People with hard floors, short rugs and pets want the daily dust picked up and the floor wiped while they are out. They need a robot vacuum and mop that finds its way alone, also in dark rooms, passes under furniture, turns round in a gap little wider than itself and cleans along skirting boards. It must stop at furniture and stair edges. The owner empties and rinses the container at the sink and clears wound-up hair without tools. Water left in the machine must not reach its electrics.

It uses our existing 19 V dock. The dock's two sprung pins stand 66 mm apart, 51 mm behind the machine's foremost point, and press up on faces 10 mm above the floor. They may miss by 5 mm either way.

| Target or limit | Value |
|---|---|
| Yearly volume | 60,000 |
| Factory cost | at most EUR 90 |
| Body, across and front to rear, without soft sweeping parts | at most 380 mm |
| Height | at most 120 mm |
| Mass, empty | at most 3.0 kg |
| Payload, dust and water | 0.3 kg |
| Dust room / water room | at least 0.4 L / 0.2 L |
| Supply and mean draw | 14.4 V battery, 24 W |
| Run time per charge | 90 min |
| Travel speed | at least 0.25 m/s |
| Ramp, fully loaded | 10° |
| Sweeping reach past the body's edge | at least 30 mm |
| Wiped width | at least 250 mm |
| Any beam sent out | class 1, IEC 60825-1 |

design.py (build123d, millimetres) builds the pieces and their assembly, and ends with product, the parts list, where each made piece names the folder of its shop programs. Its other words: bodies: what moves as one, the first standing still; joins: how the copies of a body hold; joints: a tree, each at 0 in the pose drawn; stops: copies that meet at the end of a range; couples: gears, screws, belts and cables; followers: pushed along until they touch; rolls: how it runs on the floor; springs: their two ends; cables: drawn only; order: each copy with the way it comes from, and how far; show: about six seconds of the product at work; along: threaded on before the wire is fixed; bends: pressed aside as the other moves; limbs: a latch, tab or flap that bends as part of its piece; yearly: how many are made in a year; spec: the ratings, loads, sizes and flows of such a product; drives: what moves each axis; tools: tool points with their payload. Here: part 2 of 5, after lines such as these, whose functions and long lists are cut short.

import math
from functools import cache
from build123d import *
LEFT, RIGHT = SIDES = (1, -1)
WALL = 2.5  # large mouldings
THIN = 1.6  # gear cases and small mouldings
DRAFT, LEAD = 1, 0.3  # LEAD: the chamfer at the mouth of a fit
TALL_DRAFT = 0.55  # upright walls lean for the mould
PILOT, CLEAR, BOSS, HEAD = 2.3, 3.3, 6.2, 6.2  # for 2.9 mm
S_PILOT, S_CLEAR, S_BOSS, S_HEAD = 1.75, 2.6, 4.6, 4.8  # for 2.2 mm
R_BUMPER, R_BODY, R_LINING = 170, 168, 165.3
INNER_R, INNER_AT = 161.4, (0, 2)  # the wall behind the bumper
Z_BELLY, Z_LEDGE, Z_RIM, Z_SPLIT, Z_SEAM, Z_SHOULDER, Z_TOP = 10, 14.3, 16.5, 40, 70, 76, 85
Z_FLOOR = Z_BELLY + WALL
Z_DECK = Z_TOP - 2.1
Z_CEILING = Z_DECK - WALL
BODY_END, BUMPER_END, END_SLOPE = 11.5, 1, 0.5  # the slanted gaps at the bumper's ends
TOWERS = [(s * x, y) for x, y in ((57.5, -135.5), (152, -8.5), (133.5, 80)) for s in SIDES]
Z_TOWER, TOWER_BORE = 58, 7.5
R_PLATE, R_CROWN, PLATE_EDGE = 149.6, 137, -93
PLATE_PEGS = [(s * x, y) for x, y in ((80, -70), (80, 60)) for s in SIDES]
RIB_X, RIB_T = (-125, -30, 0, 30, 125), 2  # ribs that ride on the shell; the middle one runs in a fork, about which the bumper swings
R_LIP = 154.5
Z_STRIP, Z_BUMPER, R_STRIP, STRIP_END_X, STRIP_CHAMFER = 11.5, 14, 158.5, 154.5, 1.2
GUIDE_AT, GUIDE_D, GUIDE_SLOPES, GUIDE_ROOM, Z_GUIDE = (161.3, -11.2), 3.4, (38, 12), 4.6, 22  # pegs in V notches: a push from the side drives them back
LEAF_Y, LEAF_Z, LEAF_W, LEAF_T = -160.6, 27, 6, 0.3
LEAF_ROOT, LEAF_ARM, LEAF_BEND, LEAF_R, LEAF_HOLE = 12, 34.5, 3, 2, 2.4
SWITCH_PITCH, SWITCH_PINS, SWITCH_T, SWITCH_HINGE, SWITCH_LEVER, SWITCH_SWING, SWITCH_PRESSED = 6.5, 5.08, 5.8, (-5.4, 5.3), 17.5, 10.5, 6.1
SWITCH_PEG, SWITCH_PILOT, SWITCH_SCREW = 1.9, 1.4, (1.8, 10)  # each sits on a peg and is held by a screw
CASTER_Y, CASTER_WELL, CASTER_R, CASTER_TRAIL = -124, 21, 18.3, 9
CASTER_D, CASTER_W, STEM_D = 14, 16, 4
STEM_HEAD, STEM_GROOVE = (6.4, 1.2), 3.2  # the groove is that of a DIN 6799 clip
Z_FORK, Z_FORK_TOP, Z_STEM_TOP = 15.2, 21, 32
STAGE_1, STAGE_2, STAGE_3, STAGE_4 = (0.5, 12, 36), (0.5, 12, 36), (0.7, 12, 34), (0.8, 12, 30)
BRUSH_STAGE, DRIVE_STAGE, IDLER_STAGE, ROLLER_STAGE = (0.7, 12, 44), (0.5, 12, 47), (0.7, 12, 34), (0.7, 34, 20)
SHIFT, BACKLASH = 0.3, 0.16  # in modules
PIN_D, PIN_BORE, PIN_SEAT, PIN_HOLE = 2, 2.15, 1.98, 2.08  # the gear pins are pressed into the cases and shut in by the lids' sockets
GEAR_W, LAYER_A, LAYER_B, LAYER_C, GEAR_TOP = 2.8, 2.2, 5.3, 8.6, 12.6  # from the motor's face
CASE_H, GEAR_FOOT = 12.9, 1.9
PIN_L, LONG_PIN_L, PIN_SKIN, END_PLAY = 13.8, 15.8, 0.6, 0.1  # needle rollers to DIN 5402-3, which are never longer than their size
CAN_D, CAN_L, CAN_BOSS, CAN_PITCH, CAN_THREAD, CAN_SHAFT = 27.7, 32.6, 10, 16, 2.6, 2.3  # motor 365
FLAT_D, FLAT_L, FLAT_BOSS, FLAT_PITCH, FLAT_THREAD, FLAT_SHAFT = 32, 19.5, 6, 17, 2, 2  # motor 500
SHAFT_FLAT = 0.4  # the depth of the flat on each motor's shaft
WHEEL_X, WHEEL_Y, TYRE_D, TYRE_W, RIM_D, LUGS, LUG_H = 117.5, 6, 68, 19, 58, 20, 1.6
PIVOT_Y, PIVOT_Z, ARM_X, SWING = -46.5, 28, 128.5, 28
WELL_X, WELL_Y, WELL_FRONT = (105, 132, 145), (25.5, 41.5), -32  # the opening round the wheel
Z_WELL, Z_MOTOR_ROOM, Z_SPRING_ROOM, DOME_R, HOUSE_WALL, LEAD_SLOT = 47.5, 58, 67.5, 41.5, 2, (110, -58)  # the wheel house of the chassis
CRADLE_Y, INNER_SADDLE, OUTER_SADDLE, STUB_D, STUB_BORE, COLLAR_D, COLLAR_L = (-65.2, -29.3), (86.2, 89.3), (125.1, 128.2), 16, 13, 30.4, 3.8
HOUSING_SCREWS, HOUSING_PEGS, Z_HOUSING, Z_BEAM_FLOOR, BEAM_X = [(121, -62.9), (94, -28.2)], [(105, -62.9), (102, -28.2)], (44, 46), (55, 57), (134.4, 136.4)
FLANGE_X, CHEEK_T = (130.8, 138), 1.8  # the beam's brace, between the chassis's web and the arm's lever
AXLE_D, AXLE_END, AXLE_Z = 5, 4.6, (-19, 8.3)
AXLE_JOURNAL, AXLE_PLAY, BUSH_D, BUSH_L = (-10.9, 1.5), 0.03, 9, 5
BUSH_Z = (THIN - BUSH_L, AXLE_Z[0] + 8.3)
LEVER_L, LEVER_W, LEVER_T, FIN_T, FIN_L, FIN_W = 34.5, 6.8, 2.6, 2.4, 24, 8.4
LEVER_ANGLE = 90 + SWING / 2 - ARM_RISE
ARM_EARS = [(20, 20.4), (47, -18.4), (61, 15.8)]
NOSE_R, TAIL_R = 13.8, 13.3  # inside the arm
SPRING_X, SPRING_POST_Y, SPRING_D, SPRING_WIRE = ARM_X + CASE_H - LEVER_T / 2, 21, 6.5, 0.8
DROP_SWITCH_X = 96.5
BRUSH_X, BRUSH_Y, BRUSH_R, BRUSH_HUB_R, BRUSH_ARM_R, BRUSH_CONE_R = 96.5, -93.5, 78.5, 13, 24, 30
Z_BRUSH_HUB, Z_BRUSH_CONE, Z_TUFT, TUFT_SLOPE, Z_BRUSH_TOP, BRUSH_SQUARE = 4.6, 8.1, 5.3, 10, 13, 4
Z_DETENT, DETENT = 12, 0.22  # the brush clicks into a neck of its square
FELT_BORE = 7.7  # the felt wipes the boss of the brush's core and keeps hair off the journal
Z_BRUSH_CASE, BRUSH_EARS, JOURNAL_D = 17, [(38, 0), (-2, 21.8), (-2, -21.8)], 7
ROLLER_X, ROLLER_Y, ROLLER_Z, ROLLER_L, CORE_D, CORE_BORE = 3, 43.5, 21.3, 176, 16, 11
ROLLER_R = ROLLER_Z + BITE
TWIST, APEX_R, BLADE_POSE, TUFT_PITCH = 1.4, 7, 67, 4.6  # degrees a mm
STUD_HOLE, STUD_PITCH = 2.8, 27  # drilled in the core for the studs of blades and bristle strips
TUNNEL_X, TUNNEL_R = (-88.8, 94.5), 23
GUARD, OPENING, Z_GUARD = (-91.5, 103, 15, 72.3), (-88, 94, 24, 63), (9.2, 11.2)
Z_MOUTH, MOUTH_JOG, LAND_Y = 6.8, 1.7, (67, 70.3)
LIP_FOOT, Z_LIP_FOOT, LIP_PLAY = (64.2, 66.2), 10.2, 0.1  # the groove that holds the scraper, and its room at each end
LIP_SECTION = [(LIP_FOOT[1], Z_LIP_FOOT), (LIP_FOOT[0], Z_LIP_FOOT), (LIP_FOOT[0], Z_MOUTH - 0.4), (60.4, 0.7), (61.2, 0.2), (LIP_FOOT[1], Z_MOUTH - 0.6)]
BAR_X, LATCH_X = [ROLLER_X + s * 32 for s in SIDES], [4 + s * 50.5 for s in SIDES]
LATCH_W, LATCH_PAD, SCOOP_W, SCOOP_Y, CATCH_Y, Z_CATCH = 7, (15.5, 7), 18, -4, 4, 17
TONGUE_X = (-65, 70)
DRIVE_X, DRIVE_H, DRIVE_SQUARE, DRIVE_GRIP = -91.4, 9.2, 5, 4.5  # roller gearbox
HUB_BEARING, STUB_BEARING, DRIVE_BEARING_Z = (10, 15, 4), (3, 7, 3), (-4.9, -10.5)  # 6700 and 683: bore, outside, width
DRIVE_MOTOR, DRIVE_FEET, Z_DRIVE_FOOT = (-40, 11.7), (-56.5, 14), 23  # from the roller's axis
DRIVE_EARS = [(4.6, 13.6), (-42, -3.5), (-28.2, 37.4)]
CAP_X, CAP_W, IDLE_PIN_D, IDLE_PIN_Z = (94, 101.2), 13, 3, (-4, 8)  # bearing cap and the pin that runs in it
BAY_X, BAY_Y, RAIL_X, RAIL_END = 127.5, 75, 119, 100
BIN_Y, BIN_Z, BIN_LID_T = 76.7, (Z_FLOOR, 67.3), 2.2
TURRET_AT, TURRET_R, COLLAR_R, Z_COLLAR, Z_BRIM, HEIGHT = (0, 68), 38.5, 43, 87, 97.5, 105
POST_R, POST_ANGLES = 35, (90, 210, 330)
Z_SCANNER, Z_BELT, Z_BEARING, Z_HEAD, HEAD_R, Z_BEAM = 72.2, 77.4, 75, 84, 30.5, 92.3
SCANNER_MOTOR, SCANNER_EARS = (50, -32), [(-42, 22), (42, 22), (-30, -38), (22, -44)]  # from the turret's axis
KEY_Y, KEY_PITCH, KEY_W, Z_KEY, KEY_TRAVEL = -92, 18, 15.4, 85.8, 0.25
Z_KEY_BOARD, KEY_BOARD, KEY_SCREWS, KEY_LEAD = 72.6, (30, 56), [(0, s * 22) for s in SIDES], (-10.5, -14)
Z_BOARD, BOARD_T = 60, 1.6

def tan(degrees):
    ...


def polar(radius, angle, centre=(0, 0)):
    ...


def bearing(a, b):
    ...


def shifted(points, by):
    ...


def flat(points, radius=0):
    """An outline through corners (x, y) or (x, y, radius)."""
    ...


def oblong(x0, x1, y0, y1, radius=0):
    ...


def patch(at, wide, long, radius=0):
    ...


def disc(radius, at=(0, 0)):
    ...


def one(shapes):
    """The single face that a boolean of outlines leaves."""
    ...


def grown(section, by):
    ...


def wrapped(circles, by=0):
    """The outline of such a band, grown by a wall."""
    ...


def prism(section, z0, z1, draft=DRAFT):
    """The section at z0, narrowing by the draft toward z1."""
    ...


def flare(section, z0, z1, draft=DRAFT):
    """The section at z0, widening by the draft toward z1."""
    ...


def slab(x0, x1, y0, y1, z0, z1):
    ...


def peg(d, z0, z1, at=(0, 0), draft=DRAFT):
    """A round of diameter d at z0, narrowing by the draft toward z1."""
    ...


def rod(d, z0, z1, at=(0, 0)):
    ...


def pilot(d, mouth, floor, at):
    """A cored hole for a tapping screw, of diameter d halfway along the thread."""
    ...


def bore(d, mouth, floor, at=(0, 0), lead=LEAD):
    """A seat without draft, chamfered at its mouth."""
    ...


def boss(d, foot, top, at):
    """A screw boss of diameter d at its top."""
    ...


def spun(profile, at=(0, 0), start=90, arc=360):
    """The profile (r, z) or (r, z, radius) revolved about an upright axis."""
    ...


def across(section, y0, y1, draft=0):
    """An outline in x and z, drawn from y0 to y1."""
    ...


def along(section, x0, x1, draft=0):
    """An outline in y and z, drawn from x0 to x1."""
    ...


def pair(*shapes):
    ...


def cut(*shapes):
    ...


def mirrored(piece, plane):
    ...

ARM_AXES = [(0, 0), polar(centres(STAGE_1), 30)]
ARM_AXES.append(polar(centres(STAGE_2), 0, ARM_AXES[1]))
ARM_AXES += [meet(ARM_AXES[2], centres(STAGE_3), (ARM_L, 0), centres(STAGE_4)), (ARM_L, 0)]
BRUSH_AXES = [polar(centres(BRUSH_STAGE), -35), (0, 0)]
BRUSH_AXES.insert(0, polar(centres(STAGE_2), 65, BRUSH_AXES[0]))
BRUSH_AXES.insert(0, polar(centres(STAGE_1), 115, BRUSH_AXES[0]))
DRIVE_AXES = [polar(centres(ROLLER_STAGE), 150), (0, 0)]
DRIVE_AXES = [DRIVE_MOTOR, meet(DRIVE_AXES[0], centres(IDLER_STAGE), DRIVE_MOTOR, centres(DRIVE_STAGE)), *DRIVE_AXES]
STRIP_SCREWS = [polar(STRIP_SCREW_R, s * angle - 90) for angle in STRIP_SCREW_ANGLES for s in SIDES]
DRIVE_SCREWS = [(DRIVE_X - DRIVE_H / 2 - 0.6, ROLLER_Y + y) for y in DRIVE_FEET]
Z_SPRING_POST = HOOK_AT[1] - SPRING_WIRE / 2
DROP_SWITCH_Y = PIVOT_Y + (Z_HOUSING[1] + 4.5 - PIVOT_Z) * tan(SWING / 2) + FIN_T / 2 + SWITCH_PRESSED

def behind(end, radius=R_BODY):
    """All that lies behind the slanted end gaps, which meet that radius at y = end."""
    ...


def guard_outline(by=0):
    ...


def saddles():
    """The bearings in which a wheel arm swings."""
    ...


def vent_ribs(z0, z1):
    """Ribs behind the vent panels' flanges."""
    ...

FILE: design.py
def make_bumper_strip():
    openings = [one(disc(R_STRIP) & oblong(-STRIP_END_X, STRIP_END_X, -170, 170)), oblong(-13, 13, -162.3, -140, 1), oblong(-15.2, 15.2, -160.3, -140, 1)]
    with BuildPart() as strip:
        add(spun([(150, Z_STRIP), (R_BUMPER - 0.8, Z_STRIP), (R_BUMPER, Z_BUMPER - 1.2), (R_BUMPER, Z_BUMPER), (150, Z_BUMPER)], start=175, arc=190))
        cut(prism(behind(BUMPER_END, R_BUMPER), 0, 20, 0))
        for opening in openings:
            cut(prism(opening, 0, 20, 0), flare(opening, Z_STRIP + STRIP_CHAMFER, Z_STRIP, 45))
        add(pair(peg(GUIDE_D, Z_BUMPER, Z_GUIDE - 1, GUIDE_AT, TALL_DRAFT)))  # guide pegs
        cut(*[rod(S_HEAD, Z_STRIP - 1, Z_BUMPER - 1.1, at) for at in STRIP_SCREWS], *[rod(S_CLEAR, Z_STRIP, Z_BUMPER + 1, at) for at in STRIP_SCREWS])
    return strip.part


def make_bumper_leaf():
    """A spring strip, screwed on in its middle; z is the way in which its tips press."""
    with BuildPart() as leaf:
        centre = (LEAF_ROOT / 2, LEAF_T + LEAF_R)
        with BuildSketch(Plane.XZ):
            with BuildLine():
                for r in (LEAF_R, LEAF_R + LEAF_T):
                    start, end = polar(r, -90, centre), polar(r, LEAF_BEND - 90, centre)
                    Line((0, start[1]), start)
                    RadiusArc(start, end, -r)
                    Line(end, polar(LEAF_ARM, LEAF_BEND, end))
                Line((0, 0), (0, LEAF_T))
                Line(*[polar(LEAF_ARM, LEAF_BEND, polar(r, LEAF_BEND - 90, centre)) for r in (LEAF_R, LEAF_R + LEAF_T)])
            make_face()
            mirror(about=Plane.YZ)
        extrude(amount=LEAF_W / 2, both=True)
        Hole(LEAF_HOLE / 2)
    return leaf.part


# Top

def key_outline(by=0):
    """One key: half of the oval, about its switch."""
    half = KEY_W / 2 + by
    return flat([(-half, -8.1 - by, max(0.6 + by, 0.3)), (half, -8.1 - by, max(0.6 + by, 0.3)), (half, 8.3 + by, half - 0.2), (-half, 8.3 + by, half - 0.2)])


def key_places():
    return [Location((0, KEY_Y + s * KEY_PITCH / 2, 0), 90 - 90 * s) for s in SIDES]


def oval(by=0):
    return wrapped([((0, KEY_Y + s * (KEY_PITCH / 2 + 0.6)), KEY_W / 2 + 1.7) for s in SIDES], by)


def crown(drop, foot):
    """The top's flat middle and its bevel, or a surface that far under them."""
    return spun([(0, foot), (R_PLATE - drop * 0.3 + 0.1, foot), (R_PLATE - drop * 0.3, Z_TOP - 3.5 - drop), (R_CROWN - drop * 0.2, Z_TOP - drop, 30), (0, Z_TOP - drop)])


def make_top_shell():
    with BuildPart() as shell:
        add([peg(2 * INNER_R, Z_SEAM, Z_SHOULDER, INNER_AT), crown(Z_TOP - Z_DECK, Z_SEAM)])
        add(crown(0, Z_SEAM + 1) & prism(oblong(-170, 170, -170, PLATE_EDGE), Z_SEAM, 90))
        ring = [(140, Z_SEAM), (R_BODY, Z_SEAM), (R_BODY - 0.2, 78.7, 7.5), (R_PLATE + 1, 81.6, 0.8), (R_PLATE + 0.6, 78.8), (140, 78.8)]
        add(spun(ring) & prism(behind(BODY_END), Z_SEAM, 90))
        lining = [(140, Z_SEAM - 1), (R_LINING, Z_SEAM - 1), (R_LINING - 0.2, 76.9, 5), (R_PLATE + 3, 79), (R_PLATE + 2.6, 76.6), (140, 76.6)]
        cut(peg(2 * INNER_R - 5.2, Z_SEAM - 1, Z_SHOULDER - WALL, INNER_AT), spun(lining) & prism(behind(BODY_END + 2.6), Z_SEAM - 1, 90),
            spun([(0, Z_SEAM - 1), (R_PLATE - 2.7, Z_SEAM - 1), (R_PLATE - 2.9, 77.6), (R_CROWN - 2, Z_CEILING), (0, Z_CEILING)]),
            spun([(0, 75), (R_PLATE - 3.2, 75), (R_PLATE - 3.3, 80.1), (R_CROWN - 0.5, Z_TOP - WALL), (0, Z_TOP - WALL)]) & prism(oblong(-170, 170, -170, PLATE_EDGE - 2.3), 74, 90))
        skirt = spun([(INNER_R - 2.3, Z_SEAM), (INNER_R, Z_SEAM), (INNER_R - 0.3, Z_SPLIT), (INNER_R - 2, Z_SPLIT)], INNER_AT)
        add(skirt - prism(behind(BODY_END - 0.8), Z_SPLIT - 1, Z_SEAM + 1, TALL_DRAFT))
        # the turret's collar and the keys' surround
        add([spun([(0, Z_CEILING), (COLLAR_R, Z_CEILING), (COLLAR_R - 0.1, Z_TOP + 0.6), (TURRET_R + 1, Z_COLLAR), (0, Z_COLLAR)], TURRET_AT),
             prism(oval(), Z_DECK - 0.2, Z_KEY - 0.2), prism(oval(), Z_DECK - 0.2, Z_CEILING)])
        cut(spun([(0, Z_CEILING - 1), (COLLAR_R - 2.1, Z_CEILING - 1), (COLLAR_R - 2.3, Z_TOP - 0.6), (TURRET_R + 0.6, Z_COLLAR - 2), (HEAD_R + 1.2, Z_COLLAR - 2),
                  (HEAD_R + 1.1, Z_COLLAR + 1), (0, Z_COLLAR + 1)], TURRET_AT),
            *[place * prism(key_outline(0.25), Z_CEILING - 1, 90, TALL_DRAFT) for place in key_places()])
        # the bumper's fork, bosses, and the ribs that hold down the container and the vent panels
        x, y = RIB_T / 2 + 0.1, INNER_AT[1] - INNER_R + 0.4
        add(pair(prism(flat([(x + 0.5, y), (x + 2.2, y), (x + 2.2, -R_LIP), (x, -R_LIP), (x, y + 0.6)]), Z_SHOULDER - 0.5, Z_SHOULDER + 1.9)))
        roofs = [Z_TOP - 3.6, Z_SHOULDER - 1, 79.4]
        roof = crown(1, Z_TOWER) + peg(2 * INNER_R - 2, Z_TOWER, Z_SHOULDER - 1, INNER_AT)
        add([boss(BOSS, Z_DECK, Z_TOWER, at) & roof for at in TOWERS[:2]] + [boss(BOSS, roofs[k // 2], Z_TOWER, TOWERS[k]) for k in range(2, 6)])
        small = [(at, Z_SCANNER + 1.8) for at in shifted(SCANNER_EARS, TURRET_AT)] + [(at, Z_KEY_BOARD + BOARD_T) for at in shifted(KEY_SCREWS, (0, KEY_Y))]
        add([boss(S_BOSS, Z_CEILING + (3 if at[1] < PLATE_EDGE else 1), low, at) for at, low in small])
        add(pair(prism(oblong(99.2, 101, BAY_Y + 2, 100), Z_DECK, BIN_Z[1] + BIN_LID_T + 0.3) & crown(3.2, Z_TOWER)))
        add([rib & spun([(0, 60), (R_BODY - 1, 60), (R_BODY - 1, 73), (162, 78), (0, 78)]) for rib in vent_ribs(78, Z_SEAM)])
        cut(*[pilot(PILOT, Z_TOWER, roofs[k // 2] - 1.6, at) for k, at in enumerate(TOWERS)], *[pilot(S_PILOT, low, Z_CEILING, at) for at, low in small],
            *[rod(S_CLEAR, Z_COLLAR - 3, Z_COLLAR + 1, polar(POST_R, angle, TURRET_AT)) for angle in POST_ANGLES], *[rod(4.2, Z_CEILING - 1, Z_TOP, at) for at in PLATE_PEGS])
    return shell.part


def make_top_plate():
    with BuildPart() as plate:
        add(crown(0, 79.5))
        cut(spun([(0, 70), (R_PLATE - 0.4, 70), (R_PLATE - 0.5, Z_TOP - 5.6), (R_CROWN - 0.4, Z_DECK + 0.1, 30), (0, Z_DECK + 0.1)]))
        cut(slab(-170, 170, -170, PLATE_EDGE + 0.2, 79, 90), prism(oval(0.2), 70, 90, 0), rod(2 * COLLAR_R + 0.4, 70, 90, TURRET_AT))
        add([peg(3, Z_DECK + 0.5, Z_CEILING - 0.5, at) for at in PLATE_PEGS])  # locating pegs
    return plate.part


def make_turret_cap():
    with BuildPart() as cap:
        add(spun([(TURRET_R, Z_BRIM), (TURRET_R - 0.2, HEIGHT - 1.6, 2.5), (18, HEIGHT, 150), (0, HEIGHT), (0, HEIGHT - 2), (18, HEIGHT - 2),
                  (TURRET_R - 2.1, HEIGHT - 3.4, 0.8), (TURRET_R - 1.9, Z_BRIM)]))
        add([boss(S_BOSS + 0.2, HEIGHT - 2.6, Z_COLLAR, polar(POST_R, angle)) for angle in POST_ANGLES])
        cut(*[pilot(S_PILOT, Z_COLLAR, HEIGHT - 4, polar(POST_R, angle)) for angle in POST_ANGLES])
    return cap.part


def make_key():
    with BuildPart() as key:
        add([prism(key_outline(), Z_CEILING - 1, Z_KEY, TALL_DRAFT), prism(patch((0, 0.6), KEY_W + 3, 17.6, 1), Z_CEILING - 1.5, Z_CEILING - 0.3)])
        cut(prism(key_outline(-1.3), Z_CEILING - 2, Z_KEY - 1.5))
        add(boss(2.8, Z_KEY - 1, Z_KEY_BOARD + BOARD_T + 5, (0, 0)))  # stem
    return key.part


# Gears

def teeth(module, count, shift):
    """Involute teeth of 20 degrees, one of them centred on +x."""
    pitch = module * count / 2
    base, tip, root = pitch * math.cos(math.radians(20)), pitch + module * (0.95 + shift), pitch - module * (1.25 - shift)

    def flank(r, side):
        slope = math.degrees(math.acos(min(base / r, 1)))
        return side * (math.degrees((math.pi / 2 + 2 * shift * tan(20) - BACKLASH / 2) / count + tan(20) - tan(slope)) - 20 + slope)

    low, step, edges = max(base, root), 360 / count, []
    for k in range(count):
        rise, fall = [[polar(r, k * step + flank(r, side)) for r in (low, (low + tip) / 2, tip)] for side in (-1, 1)]
        feet = [polar(root, k * step + flank(low, side)) for side in (-1, 1)]
        edges += [Edge.make_three_point_arc(*rise), Edge.make_line(rise[2], fall[2]), Edge.make_three_point_arc(*fall[::-1]),
                  Edge.make_line(feet[1], polar(root, (k + 1) * step + flank(low, -1)))]
        if low > root:
            edges += [Edge.make_line(feet[0], rise[0]), Edge.make_line(fall[0], feet[1])]
    return Face(Wire(edges))


def pinion_of(stage):
    return teeth(stage[0], stage[1], SHIFT)


def wheel_of(stage):
    return teeth(stage[0], stage[2], -SHIFT)


def groove(inner, outer, face, floor):
    """A ring cored out of a thick face."""
    lean = abs(floor - face) * tan(2)
    return spun([(inner, face), (outer, face), (outer - lean, floor), (inner + lean, floor)])


def d_bore(d, z0, z1):
    """The tight bore for a motor's flatted shaft, which enters at z0."""
    r = d / 2 - 0.02
    section = one(disc(r) & oblong(-2, r - SHAFT_FLAT, -2, 2))
    return [prism(section, z0, z1, 0), peg(2 * (r + LEAD), z0, z0 + LEAD + SHAFT_FLAT + 0.1, draft=45)]


def gear_bore(height):
    return [bore(PIN_BORE, 0, height / 2), bore(PIN_BORE, height, height / 2)]


def compound_gear(wheel, pinion, wide, height):
    with BuildPart() as gear:
        extrude(wheel_of(wheel), wide, dir=(0, 0, 1))
        extrude(pinion_of(pinion), height, dir=(0, 0, 1))
        cut(*gear_bore(height), groove(2.6, wheel[0] * (wheel[2] / 2 - 4.5), 0, wide - 2))
    return gear.part


def make_motor_pinion(shaft):
    with BuildPart() as pinion:
        extrude(pinion_of(STAGE_1), GEAR_W, dir=(0, 0, 1))
        cut(*d_bore(shaft, 0, GEAR_W))
    return pinion.part


def make_first_gear():
    return compound_gear(STAGE_1, STAGE_2, GEAR_W, LAYER_C - LAYER_A - 0.3)


def make_second_gear():
    return compound_gear(STAGE_2, STAGE_3, GEAR_W, GEAR_TOP - LAYER_B)


def make_third_gear():
    return compound_gear(STAGE_3, STAGE_4, GEAR_TOP - LAYER_C, GEAR_TOP - GEAR_FOOT)


def make_axle_gear():
    wide = LAYER_C - GEAR_FOOT - 0.3
    with BuildPart() as gear:
        extrude(wheel_of(STAGE_4), wide, dir=(0, 0, 1))
        cut(bore(AXLE_END - 0.08, 0, wide), groove(4.8, 8.4, 0, wide / 2 - 1.2), groove(4.8, 8.4, wide, wide / 2 + 1.2))
    return gear.part


def brush_neck():
    """What two jaws take out of the square, for the brush's detent."""
    z, waist = Z_DETENT - Z_BRUSH_CASE - GEAR_FOOT, patch((0, 0), BRUSH_SQUARE - 2 * DETENT - 0.2, BRUSH_SQUARE - 2 * DETENT - 0.2)
    kept = [prism(waist, z - 0.2, z + 0.2, 0), *[flare(waist, z + s * 0.2, z + s * 0.8, 35) for s in SIDES]]
    return slab(-3, 3, -3, 3, z - 0.8, z + 0.8) - kept


@cache
def brush_gear_blank():
    wide, neck = GEAR_TOP - LAYER_C, Z_BRUSH_TOP - Z_BRUSH_CASE - GEAR_FOOT + 0.2
    with BuildPart() as gear:
        extrude(wheel_of(BRUSH_STAGE), wide, dir=(0, 0, 1))
        cut(groove(5.6, 12, wide, 2))
        add([peg(JOURNAL_D, 0, neck, draft=0.5), peg(6, wide, CASE_H - GEAR_FOOT - 0.2), prism(patch((0, 0), BRUSH_SQUARE, BRUSH_SQUARE, 0.4), neck, neck - 6.6, 0),
             prism(patch((0, 0), BRUSH_SQUARE, BRUSH_SQUARE, 0.4), neck - 6.6, neck - 7, 35)])
        cut(peg(3.3, CASE_H - GEAR_FOOT, neck + 1.6, draft=0.5), bore(3, CASE_H - GEAR_FOOT - 0.2, 5, lead=0.5))
    return gear.part


def make_brush_gear():
    """Its journal runs down through the case and ends in the brush's square."""
    with BuildPart() as gear:
        add(brush_gear_blank())
        cut(brush_neck())
    return gear.part


def make_drive_gear():
    return compound_gear(DRIVE_STAGE, IDLER_STAGE, GEAR_W, DRIVE_H - LAYER_A - 0.2)


def make_idler_gear():
    wide = DRIVE_H - LAYER_B - 0.3
    with BuildPart() as gear:
        extrude(wheel_of(IDLER_STAGE), wide, dir=(0, 0, 1))
        cut(*gear_bore(wide), groove(2.8, 8.6, 0, 1.4))
    return gear.part


def make_roller_gear():
    """Its hub and its stub run in ball bearings; the hub's square socket is flared, so that the roller tilts out."""
    wide, hub, stub = DRIVE_H - LAYER_B - 0.3, HUB_BEARING[0] / 2 + 0.02, STUB_BEARING[0] / 2 + 0.02
    shoulder, end = -DRIVE_BEARING_Z[0] - LAYER_B, -DRIVE_BEARING_Z[1] - LAYER_B
    neck, socket = end - STUB_BEARING[2], patch((0, 0), DRIVE_SQUARE + 0.3, DRIVE_SQUARE + 0.3, 0.3)
    with BuildPart() as gear:
        extrude(pinion_of((ROLLER_STAGE[0], ROLLER_STAGE[2])), wide, dir=(0, 0, 1))
        cut(peg(9.9, wide, neck - 0.3))
        add(spun([(0, -LAYER_B), (hub - LEAD, -LAYER_B), (hub, LEAD - LAYER_B), (hub, shoulder), (hub + 0.6, shoulder), (hub + 0.6, 0.5), (2.1, 0.5), (2.1, neck),
                  (stub, neck), (stub, end - LEAD), (stub - LEAD, end), (0, end)]))
        cut(prism(socket, -LAYER_B, DRIVE_GRIP + 0.25 - LAYER_B, 0), flare(socket, 1.4 - LAYER_B, -LAYER_B, 10))
    return gear.part


def motor_holes(at, hub, pitch, thread, angle, z0, z1):
    """For a motor whose face lies at z0."""
    return [bore(hub + 0.1, z0, z1, at), *[rod(thread + 0.3, z0, z1, polar(s * pitch / 2, angle, at)) for s in SIDES]]


def pin_seats(axes, mouths, floors):
    return [bore(PIN_SEAT, mouth, floor, at) for at, mouth, floor in zip(axes, mouths, floors)]


def pin_holes(axes, mouths, floor):
    return [bore(PIN_HOLE, mouth, floor, at, 0.45) for at, mouth in zip(axes, mouths)]


def pinion_stop(at, root, face):
    """A tube round the end of a motor's shaft that keeps the pinion on its flat; the motor's face lies at z = face."""
    way = 1 if root > face else -1
    tip = face + way * (LAYER_A + GEAR_W + 0.6)
    return peg(4.9, root, tip, at) - peg(2.9, tip, face + way * 8.6, at)


def case_body(room, height):
    """The outside of a gear case, open toward +z."""
    return prism(wrapped(room, THIN), height, 0, TALL_DRAFT)


# Wheel arm: x points from the pivot to the axle, z outboard from the motor's face

ARM_ROOM = [((0, 0), NOSE_R), ((17, -16.6), -9.6), (ARM_AXES[3], TAIL_R - 0.2), (ARM_AXES[4], TAIL_R), (ARM_AXES[2], 10.2), (ARM_AXES[1], 10.2)]
ARM_MOTOR_ANGLE = 120
Z_ARM_EAR, SPIGOT_D, CAP_FINGER_W, CAP_MOUTH = CASE_H - 1.6, 4.8, 5, 5.5 - CAN_L  # the lid's spigots locate it in the ears
ARM_PIN_Z = (PIN_SKIN, PIN_SKIN, PIN_SKIN + PIN_L - LONG_PIN_L)


def make_left_arm_case():
    axle, half, bosses = ARM_AXES[4], LEVER_W / 2, [z - END_PLAY for z in (LAYER_A, LAYER_B, GEAR_FOOT)]
    collar = spun([(CAN_D / 2 + 0.15, 0.5), (COLLAR_D / 2, 0.5), (COLLAR_D / 2 - 0.07, -COLLAR_L - 2.6), (CAN_D / 2 + 0.25, -COLLAR_L - 2.6)])
    lugs = [Rot(0, 0, LEVER_ANGLE) * prism(patch((CAN_D / 2, s * (CAP_FINGER_W / 2 + 1.3)), 6, 2.4), -COLLAR_L, -8) for s in SIDES]
    lever = flat([(NOSE_R, -half), (LEVER_L + 2.4, 0.9 - half, 1), (LEVER_L + 2.4, 0.5, 1), (LEVER_L + 0.6, 0.5), (LEVER_L + 0.5, -0.8, 0.45), (LEVER_L - 0.6, -0.8, 0.45),
                  (LEVER_L - 1.2, 0.5), (NOSE_R, half + 0.6)])  # the spring's eye drops over its end into the notch
    with BuildPart() as case:
        add(case_body(ARM_ROOM, CASE_H))
        add([peg(SPIGOT_D + 2.4, CASE_H, 2.6, at) for at in ARM_EARS])
        add(Rot(0, 0, LEVER_ANGLE) * prism(lever, CASE_H, CASE_H - LEVER_T, 0))
        add([peg(12.4, 0.5, BUSH_Z[1], axle), spun([(11.5, 0.5), (13.1, 0.5), (13, -4.5), (11.6, -4.5)], axle)])  # bearing boss and hair lip
        add(collar & (slab(-20, 20, -20, 20, -COLLAR_L, 1) + lugs))  # the outer journal, with a fork for the cap's finger
        cut(prism(wrapped(ARM_ROOM), CASE_H, THIN, TALL_DRAFT))
        add([*[peg(4.4, THIN - 0.5, z, at) for z, at in zip(bosses, ARM_AXES[1:4])], peg(4.8, 0.5, ARM_PIN_Z[2] - PIN_SKIN, ARM_AXES[3])])
        cut(*motor_holes((0, 0), CAN_BOSS, CAN_PITCH, CAN_THREAD, ARM_MOTOR_ANGLE, 0, 3), *pin_seats(ARM_AXES[1:4], bosses, ARM_PIN_Z),
            rod(AXLE_D + 1.6, AXLE_Z[0], THIN, axle), bore(BUSH_D - 0.04, THIN, BUSH_Z[0], axle), bore(BUSH_D - 0.04, BUSH_Z[1], BUSH_Z[1] + BUSH_L, axle),
            *[pilot(S_PILOT, Z_ARM_EAR, 1, at) for at in ARM_EARS], *[bore(SPIGOT_D + 0.1, CASE_H, Z_ARM_EAR - 0.1, at) for at in ARM_EARS])
    return case.part


def make_right_arm_case():
    return mirrored(make_left_arm_case(), Plane.XZ)


def make_left_arm_lid():
    top, floor, bosses = CASE_H + THIN, PIN_SKIN + PIN_L + 2 * END_PLAY, (LAYER_C - 0.2, GEAR_TOP + END_PLAY, GEAR_TOP + END_PLAY)
    with BuildPart() as lid:
        add(prism(wrapped(ARM_ROOM, THIN), CASE_H, top))
        add([peg(SPIGOT_D + 2.4, CASE_H, top, at) for at in ARM_EARS] + [peg(SPIGOT_D, CASE_H, Z_ARM_EAR, at, 3) for at in ARM_EARS])
        add([*[peg(4.8, CASE_H, z, at) for z, at in zip(bosses, ARM_AXES[1:4])], peg(5, CASE_H, LAYER_C - 0.2, ARM_AXES[4]), pinion_stop((0, 0), CASE_H, 0)])
        add([peg(4.8, top, floor + PIN_SKIN, at, 20) for at in ARM_AXES[1:4]])
        cut(*pin_holes(ARM_AXES[1:4], bosses, floor), *[rod(S_CLEAR - 0.2, 0, top, at) for at in ARM_EARS],
            *[rod(S_HEAD - 0.3, CASE_H + 1, top + 1, at) for at in ARM_EARS], rod(2, LAYER_C - 1, CASE_H, ARM_AXES[4]), peg(2.6, top, 10.2),
            Pos(*ARM_AXES[3]) * groove(8.5, 10.9, CASE_H, CASE_H + 0.4))  # clears the third gear's gate mark
    return lid.part


def make_right_arm_lid():
    return mirrored(make_left_arm_lid(), Plane.XZ)


def make_motor_cap():
    """Covers the encoder. Its stub is the arm's inner pivot and lets the lead's plug through; its fin trips the drop switch, and its finger keys it to the arm."""
    end, r, tip = -CAN_L - 6.3, CAN_D / 2, INNER_SADDLE[0] - 0.1 - ARM_X
    with BuildPart() as cap:
        add(spun([(r + LEAD, CAP_MOUTH), (r + 1.35, CAP_MOUTH), (r + 1.2, end), (STUB_D / 2, end), (STUB_D / 2 - 0.04, tip), (STUB_BORE / 2, tip), (STUB_BORE / 2 + 0.1, end + 1.4),
                  (r - 0.8, end + 1.4), (r - 0.7, -CAN_L), (r - 0.02, -CAN_L), (r - 0.02, CAP_MOUTH - 2 * LEAD)]))
        add(prism(oblong(r + 0.5, FIN_L, -FIN_T / 2, FIN_T / 2), CAP_MOUTH, CAP_MOUTH - FIN_W, TALL_DRAFT))
        finger = [(r + LEAD, CAP_MOUTH), (r + 1.75, CAP_MOUTH), (r + 1.5, -COLLAR_L - 0.3), (r + LEAD + 0.25, -COLLAR_L - 0.3)]
        add(spun(finger, start=-20, arc=40) & prism(patch((r, 0), 9, CAP_FINGER_W + 0.3), CAP_MOUTH, 0, TALL_DRAFT))
    return cap.part


def make_wheel_axle():
    """Knurled at both ends, for the hub and for the gear."""
    r, end, (start, stop) = (AXLE_D - AXLE_PLAY) / 2, AXLE_END / 2, AXLE_JOURNAL
    with BuildPart() as axle:
        add(spun([(0, AXLE_Z[0]), (end - 0.3, AXLE_Z[0]), (end, AXLE_Z[0] + 0.3), (end, start - 0.4), (r, start), (r, stop), (end, stop + 0.4),
                  (end, AXLE_Z[1] - 0.3), (end - 0.3, AXLE_Z[1]), (0, AXLE_Z[1])]))
    return axle.part


def make_wheel_hub():
    """A cup about z, open toward the arm."""
    r, half = RIM_D / 2, TYRE_W / 2
    seat = ARM_X - WHEEL_X + AXLE_Z[0]
    with BuildPart() as hub:
        add(spun([(0, -half), (r - 0.35, -half), (r, half), (r - 1.9, half), (r - 2.2, 2 - half), (10.9, 2 - half), (10.7, half - 1), (9.5, half - 1), (9.3, 2 - half),
                  (4.8, 2 - half), (4.7, seat + 7.7), (0, seat + 7.7)]))
        add([Rot(0, 0, 60 * k) * prism(oblong(10, r - 1.2, -0.7, 0.7), 1.5 - half, 3) for k in range(6)])  # ribs
        cut(bore(AXLE_END - 0.06, seat + 7.7, seat))
    return hub.part


def make_tyre():
    """Moulded over the hub: two rows of blocks, half a pitch apart."""
    r, half, pitch = TYRE_D / 2, TYRE_W / 2, 360 / LUGS
    with BuildPart() as tyre:
        add(spun([(RIM_D / 2 - 0.35, -half), (r - LUG_H - 0.2, -half), (r - LUG_H, 0), (r - LUG_H - 0.2, half), (RIM_D / 2, half)]))
        for s in SIDES:
            block = [(r - LUG_H - 1, 0), (r, 0), (r - 0.1, s * half, 0.8), (r - LUG_H - 1, s * half)]
            add([spun(block, start=pitch * (k + s / 4 - 0.3), arc=pitch * 0.6) for k in range(LUGS)])
    return tyre.part


def beam_brace(bridge, end):
    """The spring pulls beside the beam: a flange along the beam's foot, and a cheek that ties this to the outer saddle, keep it straight."""
    (low, top), (under, over), (inboard, outboard), outer = Z_HOUSING, Z_BEAM_FLOOR, FLANGE_X, OUTER_SADDLE[1]
    start, foot, knee, rear = bridge[1] - 2, bridge[1], bridge[1] + under - low, CRADLE_Y[1] - 0.5  # it climbs over the arm at 45 degrees
    side = flat([(start, low), (foot, low), (knee, under), (end, under), (end, over), (knee - 0.8, over), (foot - 0.8, top), (start, top)])
    plan = flat([(outer - 1, start), (outboard, start), (outboard, end), (inboard, end), (inboard, rear + 2.5), (outer, rear), (outer - 1, rear)])
    slope = flat([(bridge[0] + 1, top), (0, top), (0, over), (foot + 2, over)])  # it leaves a driver room at the housing's front screw
    cheek = prism(oblong(outer - CHEEK_T, outer, bridge[0], rear), top, over, TALL_DRAFT) & along(slope, 120, 150)
    below = flat([(foot - 0.4, top), (knee - 0.4, under + 1), (rear, under + 1), (rear, top)])  # under the flange the cheek's draft runs the other way
    lean = flat([(outer - 1, top), (outer, top), (outer + 0.1, under + 1), (outer - 1, under + 1)])
    return [along(side, 120, 150) & prism(plan, low, over, 0), cheek, along(below, 120, 150) & across(lean, -70, 0)]


def make_left_wheel_housing():
    """Screwed on the cradle: the upper halves of the arm's bearings, the drop switch's seat, and a beam that carries the spring and stops the dropping arm."""
    (low, top), (front, rear), (x0, x1), (_, outer), inner = Z_HOUSING, CRADLE_Y, INNER_SADDLE, OUTER_SADDLE, INNER_SADDLE[1] + 0.3
    stop_y = PIVOT_Y + (Z_BEAM_FLOOR[1] - PIVOT_Z) * tan(SWING / 2) + LEVER_W / 2 / math.cos(math.radians(SWING / 2))
    half, bridge, end, ridge = 10.8, (-63, PIVOT_Y - 2.5), WELL_Y[0] - 1.2, Z_SPRING_ROOM - 0.2  # the beam's ridge lies under the chassis
    roof = flat([(x0, PIVOT_Y + half), (x0, PIVOT_Y - half), (inner, PIVOT_Y - half), (inner, front), (outer, front), (BEAM_X[1], bridge[0]), (BEAM_X[1], bridge[1]), (outer, bridge[1]),
                 (outer, rear), (WELL_X[0], rear), (WELL_X[0], rear + 4), (inner, rear + 4), (inner, PIVOT_Y + half)])
    web = flat([(bridge[0], top), (bridge[1], top), (bridge[1] + 9, Z_BEAM_FLOOR[0]), (end + 1, Z_BEAM_FLOOR[0]), (end + 1, ridge), (bridge[1], ridge), (bridge[0] + 0.3, top + 10)])
    switch_peg, switch_screw = [(DROP_SWITCH_X + s * SWITCH_PITCH / 2, DROP_SWITCH_Y) for s in SIDES]
    with BuildPart() as housing:
        add(prism(roof, top, low, TALL_DRAFT))
        walls = [oblong(x0, x1, PIVOT_Y - half, PIVOT_Y + half), oblong(*OUTER_SADDLE, front, rear), oblong(WELL_X[0] + 1, outer, rear - 1.7, rear)]
        add([prism(wall, top, PIVOT_Z + 0.05, TALL_DRAFT) for wall in walls])
        add([along(web, 130, 140) & prism(oblong(*BEAM_X, -70, end), top, 70, TALL_DRAFT), prism(oblong(BEAM_X[0] + 1, SPRING_X + 3, stop_y, end - 0.3), *Z_BEAM_FLOOR, 0)])
        gusset = across(flat([(OUTER_SADDLE[0], top), (BEAM_X[0] + 1, top), (BEAM_X[0] + 1, top + 10)]), -70, -40)
        add([gusset & prism(oblong(120, 140, y, y + 1.6), top, 60) for y in (bridge[0] + 1, bridge[1] - 2)])
        add(beam_brace(bridge, end - 0.3))
        add([boss(S_BOSS, Z_BEAM_FLOOR[1], Z_SPRING_POST, (SPRING_X, SPRING_POST_Y)), rod(SWITCH_PEG, top - 1, top + 2.9, switch_peg), boss(3.8, top - 1, top - 4.6, switch_screw)])
        cut(*saddles(), pilot(SWITCH_PILOT, top, top - 5, switch_screw), pilot(S_PILOT, Z_SPRING_POST, Z_BEAM_FLOOR[0] - 1, (SPRING_X, SPRING_POST_Y)),
            *[rod(S_CLEAR - 0.2, low - 1, top + 1, at) for at in HOUSING_SCREWS], *[bore(2.1, low, top, at) for at in HOUSING_PEGS],
            slab(ARM_X + CAP_MOUTH - FIN_W - 0.7, ARM_X + CAP_MOUTH + 0.7, PIVOT_Y - 7.6, PIVOT_Y + 6.2, low, top))
    return housing.part


def make_right_wheel_housing():
    return mirrored(make_left_wheel_housing(), Plane.YZ)


# Side brush drive: about the brush's axis, x toward the robot's middle

BRUSH_ROOM = [((0, 0), 16.7), (BRUSH_AXES[2], 10.1), (BRUSH_AXES[1], 10.1), (BRUSH_AXES[0], 11.2)]
BRUSH_MOTOR_ANGLE, BRUSH_PIN_Z = 25, CASE_H + THIN - PIN_SKIN - 2 * END_PLAY - LONG_PIN_L


def brush_ears(z0, z1):
    return [prism(wrapped([(at, 3.7), ((at[0] * 0.7, at[1] * 0.7), 3.8)]), z0, z1) for at in BRUSH_EARS]

def make_brush_case():
    with BuildPart() as case:
        add(case_body(BRUSH_ROOM, CASE_H))
        add([*brush_ears(CASE_H, CASE_H - 2), peg(JOURNAL_D + 4.4, 0.5, Z_BRUSH_TOP - Z_BRUSH_CASE + 0.3)])
        cut(prism(wrapped(BRUSH_ROOM), CASE_H, THIN, TALL_DRAFT))
        bosses = (CASE_H + THIN - LAYER_C + 0.2, THIN)
        add([peg(4.6, THIN - 0.5, bosses[0], BRUSH_AXES[1]), *[peg(4.6, 0, BRUSH_PIN_Z - PIN_SKIN, at) for at in BRUSH_AXES[1:3]], pinion_stop(BRUSH_AXES[0], THIN, CASE_H + THIN)])
        cut(bore(JOURNAL_D + 0.15, THIN, -5), *pin_seats(BRUSH_AXES[1:3], bosses, [BRUSH_PIN_Z] * 2), *[rod(CLEAR, 0, CASE_H + 1, at) for at in BRUSH_EARS])
    return case.part


def make_brush_case_lid():
    top = CASE_H + THIN
    with BuildPart() as lid:
        add([prism(wrapped(BRUSH_ROOM, THIN), CASE_H, top), *brush_ears(CASE_H, top)])
        bosses = [top - z + END_PLAY for z in (LAYER_A, LAYER_B)]
        add([peg(3.1, CASE_H, CASE_H - 4, draft=0.5), *[peg(4.8, CASE_H, z, at) for z, at in zip(bosses, BRUSH_AXES[1:3])]])
        cut(*motor_holes(BRUSH_AXES[0], FLAT_BOSS, FLAT_PITCH, FLAT_THREAD, BRUSH_MOTOR_ANGLE, top, CASE_H - 1),
            *pin_holes(BRUSH_AXES[1:3], bosses, top - PIN_SKIN), *[rod(CLEAR, 0, top + 1, at) for at in BRUSH_EARS])
    return lid.part


def tuft_place(k):
    """The root of an arm's tuft: x runs out along it and down to the floor."""
    return Rot(0, 0, 120 * k) * Pos(BRUSH_ARM_R - 8, 0, Z_TUFT) * Rot(0, TUFT_SLOPE, 0)


def make_side_tuft():
    """A bundle of nylon bristles that fans out from its root. Free, its tip would stand 6 mm below the floor; it is drawn as it lies bent on it."""
    long, strands, half = BRUSH_R - BRUSH_ARM_R + 9, 5, 0.9
    tips = [(long - (0 if k % 2 == 0 else 16), 6.2 * (k / strands - 1) * (1 if k % 2 == 0 else 0.75) + nudge) for k in range(2 * strands + 1) for nudge in ((-0.85, 0.85) if k % 2 == 0 else (0,))]
    knee = Z_TUFT / math.sin(math.radians(TUFT_SLOPE)) - half / tan(TUFT_SLOPE)
    under, over = (knee, -half), (knee - 2 * half * tan(TUFT_SLOPE / 2), half)
    bent = flat([(-1, -half), (*under, 60), polar(long, TUFT_SLOPE, under), polar(long, TUFT_SLOPE, over), (*over, 60 - 2 * half), (-1, half)])
    with BuildPart() as tuft:
        extrude(flat([(0, -2), (9, -2), *[(x, y * 0.88) for x, y in tips], (9, 2), (0, 2)]), 10, dir=(-tan(TUFT_SLOPE), 0, 1), both=True)
        add(across(bent, -10, 10), mode=Mode.INTERSECT)
    return tuft.part


@cache
def brush_core_body():
    """The hard middle of a side brush: a disc, a boss, and three keys for the rubber."""
    neck = Z_BRUSH_HUB + 1.3
    return peg(10.4, neck, Z_BRUSH_HUB) + [peg(8.7, neck, Z_BRUSH_TOP), *[Rot(0, 0, 60 + 120 * k) * prism(oblong(3, 9, -0.9, 0.9), neck, neck + 1.4) for k in range(3)]]


def make_brush_core():
    square, half, root = patch((0, 0), BRUSH_SQUARE - 0.06, BRUSH_SQUARE - 0.06, 0.3), BRUSH_SQUARE / 2, 8.4
    tongue = flat([(half - 0.03, root), (half + 1.1, root), (half + 1, Z_BRUSH_TOP - 0.1), (half + 0.2, Z_BRUSH_TOP - 0.1), (half - DETENT, Z_DETENT + 0.15),
                   (half - DETENT, Z_DETENT - 0.15), (half - 0.02, Z_DETENT - 0.55)])  # two of them click into the neck
    with BuildPart() as core:
        add(brush_core_body())
        cut(prism(square, root, Z_BRUSH_HUB + 1.3, 0.5), flare(oblong(-half - 0.1, half + 0.1, -6, 6), root, Z_BRUSH_TOP + 1))
        add([Rot(0, 0, turn) * (along(tongue, -2, 2) & prism(oblong(-1.05, 1.05, 0, 5), root, 14)) for turn in (0, 180)])
    return core.part


def make_side_brush():
    """A rubber dome with three arms that give way at a sill, moulded round the core and the tufts' roots."""
    low, deck, r = Z_BRUSH_HUB + 0.1, Z_BRUSH_HUB + 2.7, BRUSH_HUB_R
    arm = flare(oblong(-7, 9, -3.3, 3.3), -1.7, 1.7, 4) & across(flat([(-6.5, -0.6), (-3, -1.7), (7.6, -1.7), (8, 0.9), (7.4, 1.7), (-4.5, 1.7), (-6.5, 0)]), -5, 5)
    with BuildPart() as hub:
        add(spun([(0, low + 0.5), (5.9, low + 0.5), (6, low), (10, low + 0.2, 5), (r - 0.1, deck - 1.1, 0.8), (r, deck - 0.3), (r - 0.05, deck + 1.3), (0, deck + 1.3)]))
        add([tuft_place(k) * arm for k in range(3)])
        cut(peg(2 * r - 2.8, deck + 1.3, deck, draft=5), brush_core_body(), *[tuft_place(k) * make_side_tuft() for k in range(3)])
    return hub.part


def make_felt_seal():
    with BuildPart() as seal:
        with BuildSketch():
            Circle(8)
            Circle(FELT_BORE / 2, mode=Mode.SUBTRACT)
        extrude(amount=2)
    return seal.part


# Roller drive: about the roller's axis, x to the rear, y up, z along the robot's +x

DRIVE_ROOM = [((0, 0), 8.2), (DRIVE_AXES[2], 13.1), (DRIVE_AXES[1], 12.5), (DRIVE_MOTOR, 11)]
DRIVE_MOTOR_ANGLE, DRIVE_SPIGOT = bearing(DRIVE_MOTOR, DRIVE_AXES[1]) + 90, 6.2
DRIVE_PIN_L = 9.8


@cache
def drive_case_blank():
    level = Z_DRIVE_FOOT - ROLLER_Z
    with BuildPart() as case:
        add([case_body(DRIVE_ROOM, DRIVE_H).mirror(Plane.XY), *[peg(DRIVE_SPIGOT + 2, -DRIVE_H, -DRIVE_H + 4.4, at) for at in DRIVE_EARS]])
        add([peg(S_BOSS + 2.2, -DRIVE_H + 4, -0.5, at) for at in DRIVE_EARS])
        feet = [oblong(DRIVE_FEET[0] - 3.8, -44, level - 0.05, level + 2.4), oblong(5, DRIVE_FEET[1] + 3.8, level - 0.05, level + 2.4)]
        add([prism(foot, -DRIVE_H, -1, TALL_DRAFT) for foot in feet])
        cut(prism(wrapped(DRIVE_ROOM), -DRIVE_H, -THIN, TALL_DRAFT))
        bosses, seat = [END_PLAY - z for z in (LAYER_A, LAYER_B)], DRIVE_BEARING_Z[0]
        add([*[peg(4.6, 0.5 - THIN, z, at) for z, at in zip(bosses, DRIVE_AXES[1:3])], peg(HUB_BEARING[1] + 3.2, 0.5 - THIN, seat)])
        cut(*motor_holes(DRIVE_MOTOR, CAN_BOSS, CAN_PITCH, CAN_THREAD, DRIVE_MOTOR_ANGLE, 0, -3), *pin_seats(DRIVE_AXES[1:3], bosses, [-PIN_SKIN] * 2),
            bore(HUB_BEARING[1] - 0.06, seat, seat + HUB_BEARING[2]), rod(HUB_BEARING[1] - 1.8, seat, 1),
            *[pilot(S_PILOT, 1.3 - DRIVE_H, 1, at) for at in DRIVE_EARS], *[bore(DRIVE_SPIGOT + 0.1, -DRIVE_H, 1.3 - DRIVE_H, at) for at in DRIVE_EARS])
    return case.part


def drive_foot_holes():
    level = Z_DRIVE_FOOT - ROLLER_Z
    return [across(disc(CLEAR / 2, (x, DRIVE_SCREWS[0][0] - DRIVE_X)), level + 3, level - 0.5) for x in DRIVE_FEET]


def make_drive_case():
    with BuildPart() as case:
        add(drive_case_blank())
        cut(*drive_foot_holes())
    return case.part


def make_drive_case_lid():
    with BuildPart() as lid:
        add([prism(wrapped(DRIVE_ROOM, THIN), -DRIVE_H, -DRIVE_H - THIN), *[peg(DRIVE_SPIGOT + 2, -DRIVE_H, -DRIVE_H - THIN, at) for at in DRIVE_EARS]])
        add([pinion_stop(DRIVE_MOTOR, -DRIVE_H, 0), *[peg(DRIVE_SPIGOT, -DRIVE_H, 1.2 - DRIVE_H, at, 3) for at in DRIVE_EARS]])
        floor, mouth, pin_end = DRIVE_BEARING_Z[1], DRIVE_BEARING_Z[1] + STUB_BEARING[2], -PIN_SKIN - DRIVE_PIN_L - 2 * END_PLAY
        add([peg(STUB_BEARING[1] + 2.4, -DRIVE_H, z) for z in (mouth, floor - 0.8)] + [peg(4.8, -DRIVE_H, z, at) for at in DRIVE_AXES[1:3] for z in (END_PLAY - DRIVE_H, pin_end - PIN_SKIN)])
        cut(*pin_holes(DRIVE_AXES[1:3], [END_PLAY - DRIVE_H] * 2, pin_end), bore(STUB_BEARING[1] - 0.06, mouth, floor, lead=0.2), rod(STUB_BEARING[1] - 1.4, -12, floor),
            *[rod(S_CLEAR - 0.2, -12, 0, at) for at in DRIVE_EARS],
            *[rod(S_HEAD - 0.3, -12, -DRIVE_H - 0.1, at) for at in DRIVE_EARS], Pos(*DRIVE_AXES[2]) * groove(8.5, 10.9, -DRIVE_H, -DRIVE_H - 0.4))  # clears the idler's gate mark
    return lid.part


# Roller: about z, its middle at the origin

def twist(z):
    """How far the V has swept back at z, from the middle of its sweep."""
    return TWIST * (math.hypot(z, APEX_R) - (math.hypot(ROLLER_L / 2, APEX_R) + APEX_R) / 2)


ROLLER_STATIONS = [ROLLER_L * k / 44 for k in range(-22, 23)]
TUFT_SPOTS = [z for k in range(-18, 19) if abs(abs(z := k * TUFT_PITCH) - (BAR_X[0] - ROLLER_X)) > 3]
STUD_SPOTS = [k * STUD_PITCH for k in range(-3, 4)]
CORE_HOLES = [(z, twist(z) + 60 * k) for k in range(6) for z in STUD_SPOTS]  # where along the core and how far round


def swept(section):
    """A section carried along the V."""
    return Solid.make_loft([Pos(0, 0, z) * Rot(0, 0, twist(z)) * section for z in ROLLER_STATIONS])


def spoke(shape, z, angle):
    """A shape about z, stood outward on the roller."""
    return Pos(0, 0, z) * Rot(0, 0, angle) * Rot(0, 90, 0) * shape


def vane(foot, tip, reach):
    """A section that stands on the core."""
    r = CORE_D / 2 + 0.05
    a, b = [(math.sqrt(r * r - foot * foot / 4), s * foot / 2) for s in SIDES]
    return Wire([Edge.make_three_point_arc(a, (r, 0), b), Edge.make_line(b, (reach, -tip / 2)), Edge.make_line((reach, -tip / 2), (reach, tip / 2)), Edge.make_line((reach, tip / 2), a)])


def studs():
    """They button through the core's wall and set a strip on the V."""
    r, under = STUD_HOLE / 2 + 0.05, CORE_BORE / 2 - 0.35
    stud = spun([(0, under - 1.8), (r - 0.5, under - 1.8), (r + 0.45, under - 0.3), (r + 0.45, under), (r, under), (r, CORE_D / 2 + 0.5), (0, CORE_D / 2 + 0.5)], start=0)
    return [spoke(stud, z, twist(z)) for z in STUD_SPOTS]


@cache
def roller_blade_blank():
    slit = [(12.4, 1.3), (15, 1.3), (17, 2.8), (25, 2.8)]  # for the guard's bars
    with BuildPart() as blade:
        add(swept(vane(4, 1.3, ROLLER_R)))
        cut(*[spun([(u, x - ROLLER_X + s * v) for s in SIDES for u, v in slit[::s]], start=150) for x in BAR_X])
    return blade.part


def make_roller_blade():
    """Buttoned to the core, and bonded along its foot as well."""
    with BuildPart() as blade:
        add([roller_blade_blank(), *studs()])
    return blade.part


def make_bristle_strip():
    root = CORE_D / 2 + 0.7
    with BuildPart() as strip:
        add(swept(vane(4, 3.8, root + 0.5)))
        add(studs() + [spoke(spun([(0, root), (1.3, root), (2, ROLLER_R - 0.1), (0, ROLLER_R - 0.1)]), z, twist(z)) for z in TUFT_SPOTS])
    return strip.part


def make_roller_core():
    with BuildPart() as core:
        Cylinder(CORE_D / 2, ROLLER_L)
        Hole(CORE_BORE / 2)
        cut(*[spoke(rod(STUD_HOLE, CORE_BORE / 2 - 1, CORE_D), z, angle) for z, angle in CORE_HOLES])
    return core.part


def roller_plug():
    """The flange and hollow spigot that both end plugs have; z points out of the core."""
    return spun([(0, 0), (3.7, 0), (3.8, -3.7), (CORE_BORE / 2 - 0.4, -3.7), (CORE_BORE / 2 - 0.07, -3.2), (CORE_BORE / 2 - 0.03, 0), (11, 0), (10.95, 1.6), (0, 1.6)])


def make_drive_plug():
    reach = ROLLER_X - ROLLER_L / 2 - DRIVE_X
    with BuildPart() as plug:
        square, land = patch((0, 0), DRIVE_SQUARE, DRIVE_SQUARE, 0.4), reach + DRIVE_GRIP - 1.4
        add([roller_plug(), peg(7.6, 1, reach - 0.8), prism(square, reach - 1, land, 0), prism(square, land, reach + DRIVE_GRIP, 10)])
        cut(peg(3.4, -1, reach - 1.8), peg(1.8, reach - 2, reach + 2))
    return plug.part


def make_idle_pin():
    """Bought, with a knurl where the plug is moulded over it."""
    with BuildPart() as pin:
        add(rod(IDLE_PIN_D - AXLE_PLAY, *IDLE_PIN_Z))
        chamfer(pin.edges().sort_by(Axis.Z)[-1], 0.3)
    return pin.part


def make_idle_plug():
    reach = CAP_X[0] - ROLLER_X - ROLLER_L / 2
    with BuildPart() as plug:
        add([roller_plug(), peg(7, 1, reach - 0.2), peg(5.6, 0.5, IDLE_PIN_Z[0])])
        cut(make_idle_pin())
    return plug.part


def make_bearing_cap():
    """Lies in the tunnel's end and carries the roller's bush."""
    long = CAP_X[1] - CAP_X[0]
    with BuildPart() as cap:
        add(prism(patch((0, 0), CAP_W, CAP_W, 2.5), 0, long, TALL_DRAFT))
        cut(bore(7.96, 0, 4), peg(5, 3, long - 1.5))
    return cap.part


def make_guard():
    low, top = Z_GUARD
    x0, x1, y0, y1 = OPENING
    jogs = [(x0 + 3, 1), (x0 + 5, 0), *[(x + dx, back) for x in sorted(BAR_X) for dx, back in ((-11, 0), (-9, 1), (9, 1), (11, 0))], (x1 - 5, 0), (x1 - 3, 1)]
    mouth = flat([(x0, y1), *[(x, y0 + back * MOUTH_JOG) for x, back in ((x0, 1), *jogs, (x1, 1))], (x1, y1)])
    with BuildPart() as guard:
        add(prism(guard_outline(), top, low))
        # the raised lip round the opening, set back at its ends and at the bars, and the broad land behind it
        add([prism(grown(mouth, 2.2), low + 0.5, Z_MOUTH, 10) & slab(-120, 120, 0, y1, 0, 20),
             prism(flat([(x0 - 2.2, y1 - 1), (x1 + 2.2, y1 - 1), (x1 + 2.2, LAND_Y[0] + 1), (x1 - 26, LAND_Y[1] + 0.5), (x0 + 26, LAND_Y[1] + 0.5), (x0 - 2.2, LAND_Y[0] + 1)]), low + 0.5, Z_MOUTH, 10)])
        cut(prism(mouth, top + 1, 5), along(disc(ROLLER_R + 0.5, (ROLLER_Y, ROLLER_Z)), x0 + 0.4, x1 - 0.4), prism(disc(16, (GUARD[1] + 12.6, ROLLER_Y)), 8, low + 0.8))
        for x in BAR_X:
            add(prism(oblong(x - 0.9, x + 0.9, y0 + 0.1, y1 + 1), Z_MOUTH, low, 3) - along(disc(12.8, (ROLLER_Y, ROLLER_Z)), x - 2, x + 2))
            add([prism(flat([(x - 2.4, root), (x + 2.4, root), (x + 1.9, tip, 0.6), (x - 1.9, tip, 0.6)]), Z_MOUTH, Z_MOUTH + 1.3, 3) for root, tip in ((y0 + 0.6, y0 + 6.7), (y1 + 0.6, y1 - 8.5))])
        cut(prism(oblong(x0, x1, LIP_FOOT[0] + 0.03, LIP_FOOT[1] - 0.03), Z_MOUTH, Z_LIP_FOOT, TALL_DRAFT), prism(oblong(x0 + 32, x1 - 32, LAND_Y[0] + 0.4, LAND_Y[1] - 1.2), top, low - 0.6))
        # two U-shaped spring latches, each with a barb over the chassis's ledge and a finger pad
        y, z = GUARD[2], Z_CATCH
        latch = flat([(y + 1.5, top - 0.5), (y + 1, z + 9.4, 2), (CATCH_Y + 1.2, z + 9.4, 2), (CATCH_Y + 0.5, z + 3), (CATCH_Y - 0.75, z + 0.6), (CATCH_Y - 0.75, z + 0.1), (CATCH_Y + 0.35, z + 0.1),
                      (CATCH_Y + 0.5, low + 1), (CATCH_Y + 1.8, low + 1), (CATCH_Y + 2.5, z + 8.1, 0.8), (y - 0.3, z + 8.1, 0.8), (y, top), (y + 0.2, top - 0.5)])
        add([along(latch, x, x + s * LATCH_W / 2) & flare(patch((x, 10), LATCH_W - 0.8, 30), z + 10, low, TALL_DRAFT) for x in LATCH_X for s in SIDES])
        y = CATCH_Y + 0.5
        add([prism(oblong(x + s * (LATCH_W / 2 - 0.6), x + s * LATCH_PAD[0] / 2, y, y + 1.2), low + 1, top + 0.6) for x in LATCH_X for s in SIDES])
        add([prism(patch((x + s * (LATCH_PAD[0] + LATCH_W) / 4, y + LATCH_PAD[1] / 2), (LATCH_PAD[0] - LATCH_W) / 2, LATCH_PAD[1], 1), low + 1, top + 0.6) for x in LATCH_X for s in SIDES])
        # tongues at the rear, and props under the bearing cap and the drive end
        y = GUARD[3]
        tongue = flat([(y - 2.2, top - 0.5), (y - 1, top - 0.5), (y, top), (y + 0.05, Z_FLOOR + 0.5), (y + 2, Z_FLOOR + 0.6), (y + 1.9, Z_FLOOR + 2.2), (y - 2.1, Z_FLOOR + 2.2)])
        add([along(tongue, x - 6, x + 6) for x in TONGUE_X])
        add([prism(patch((x, ROLLER_Y), 1.8, 10), top - 0.5, z) for x, z in ((CAP_X[0] + 3.6, ROLLER_Z - CAP_W / 2), (TUNNEL_X[0] - 1.1, ROLLER_Z - 5))])
    return guard.part


def make_guard_lip():
    """An extruded rubber scraper, its foot pressed and bonded into a groove behind the opening; its section lies in y and z."""
    with BuildPart() as lip:
        add(along(flat(LIP_SECTION), OPENING[0] + LIP_PLAY, OPENING[1] - LIP_PLAY))
    return lip.part


# Caster: about its stem, trailing toward +y

def make_caster_fork():
    def cone(r_low, y_low, z_low, r_high, z_high):
        return Solid.make_loft([Pos(0, 0, z) * disc(r, (0, y)).outer_wire() for r, y, z in ((r_low, y_low, z_low), (r_high, 0, z_high))])

    slot = flat([(-CASTER_W / 2 - 0.7, -4, 5), (CASTER_W / 2 + 0.7, -4, 5), (CASTER_W / 2 + 0.7, 22), (-CASTER_W / 2 - 0.7, 22)])
    flank = [(1.2, -7), (1.15, -2), (0.85, -1), (0.85, -0.6), (1, -0.2), (0.99, 1, 0.95)]  # the axle snaps past a throat
    axle = flat([(CASTER_TRAIL + s * y, CASTER_D / 2 + z, *radius) for s in SIDES for y, z, *radius in flank[::s]])
    with BuildPart() as fork:
        add([cone(11.4, 5.8, 4, CASTER_R - 0.1, 12.5), peg(2 * CASTER_R - 0.2, 12.5, Z_FORK + 1.8, draft=-1)])
        hollow = cone(13.2, 2.6, 8.6, CASTER_R - 2, 13) + peg(2 * CASTER_R - 4, 13, Z_FORK + 3, draft=-1)  # cored from above
        cut(hollow - prism(grown(slot, 1.9), 0, 20) - prism(oblong(-14, 14, CASTER_TRAIL - 2.5, 22), 0, 9.8))
        add(boss(8, Z_FORK + 1, Z_FORK_TOP - 0.1, (0, 0)))
        cut(prism(slot, 3, Z_FORK), along(axle, -11.2, 11.2), rod(STEM_D - 0.06, Z_FORK - 1, Z_FORK_TOP + 1))
    return fork.part


def make_caster_roller():
    r, half = CASTER_D / 2, CASTER_W / 2
    with BuildPart() as roller:
        with BuildSketch(Plane.XZ):
            with BuildLine():
                Polyline((r - 1.3, half), (1.18, half), (1.1, 0), (1.18, -half), (r - 1.3, -half))
                ThreePointArc((r - 1.3, -half), (r, 0), (r - 1.3, half))
            make_face()
        revolve(axis=Axis.Z)
        cut(groove(2.5, 4.5, half, 1), groove(2.5, 4.5, -half, -1))
    return roller.part


def make_caster_stem():
    """Headed, with a knurl in the fork and a rolled groove for the clip."""
    r, top, neck, (head_d, head_h) = STEM_D / 2, Z_STEM_TOP - Z_FORK, STEM_GROOVE / 2, STEM_HEAD
    with BuildPart() as stem:
        add(spun([(0, -head_h), (head_d / 2, -head_h, 0.3), (head_d / 2, 0), (r, 0), (r, top + 0.15), (neck, top + 0.15), (neck, top + 0.8), (r, top + 0.8),
                  (r, top + 2.2), (r - 0.3, top + 2.5), (0, top + 2.5)]))
    return stem.part
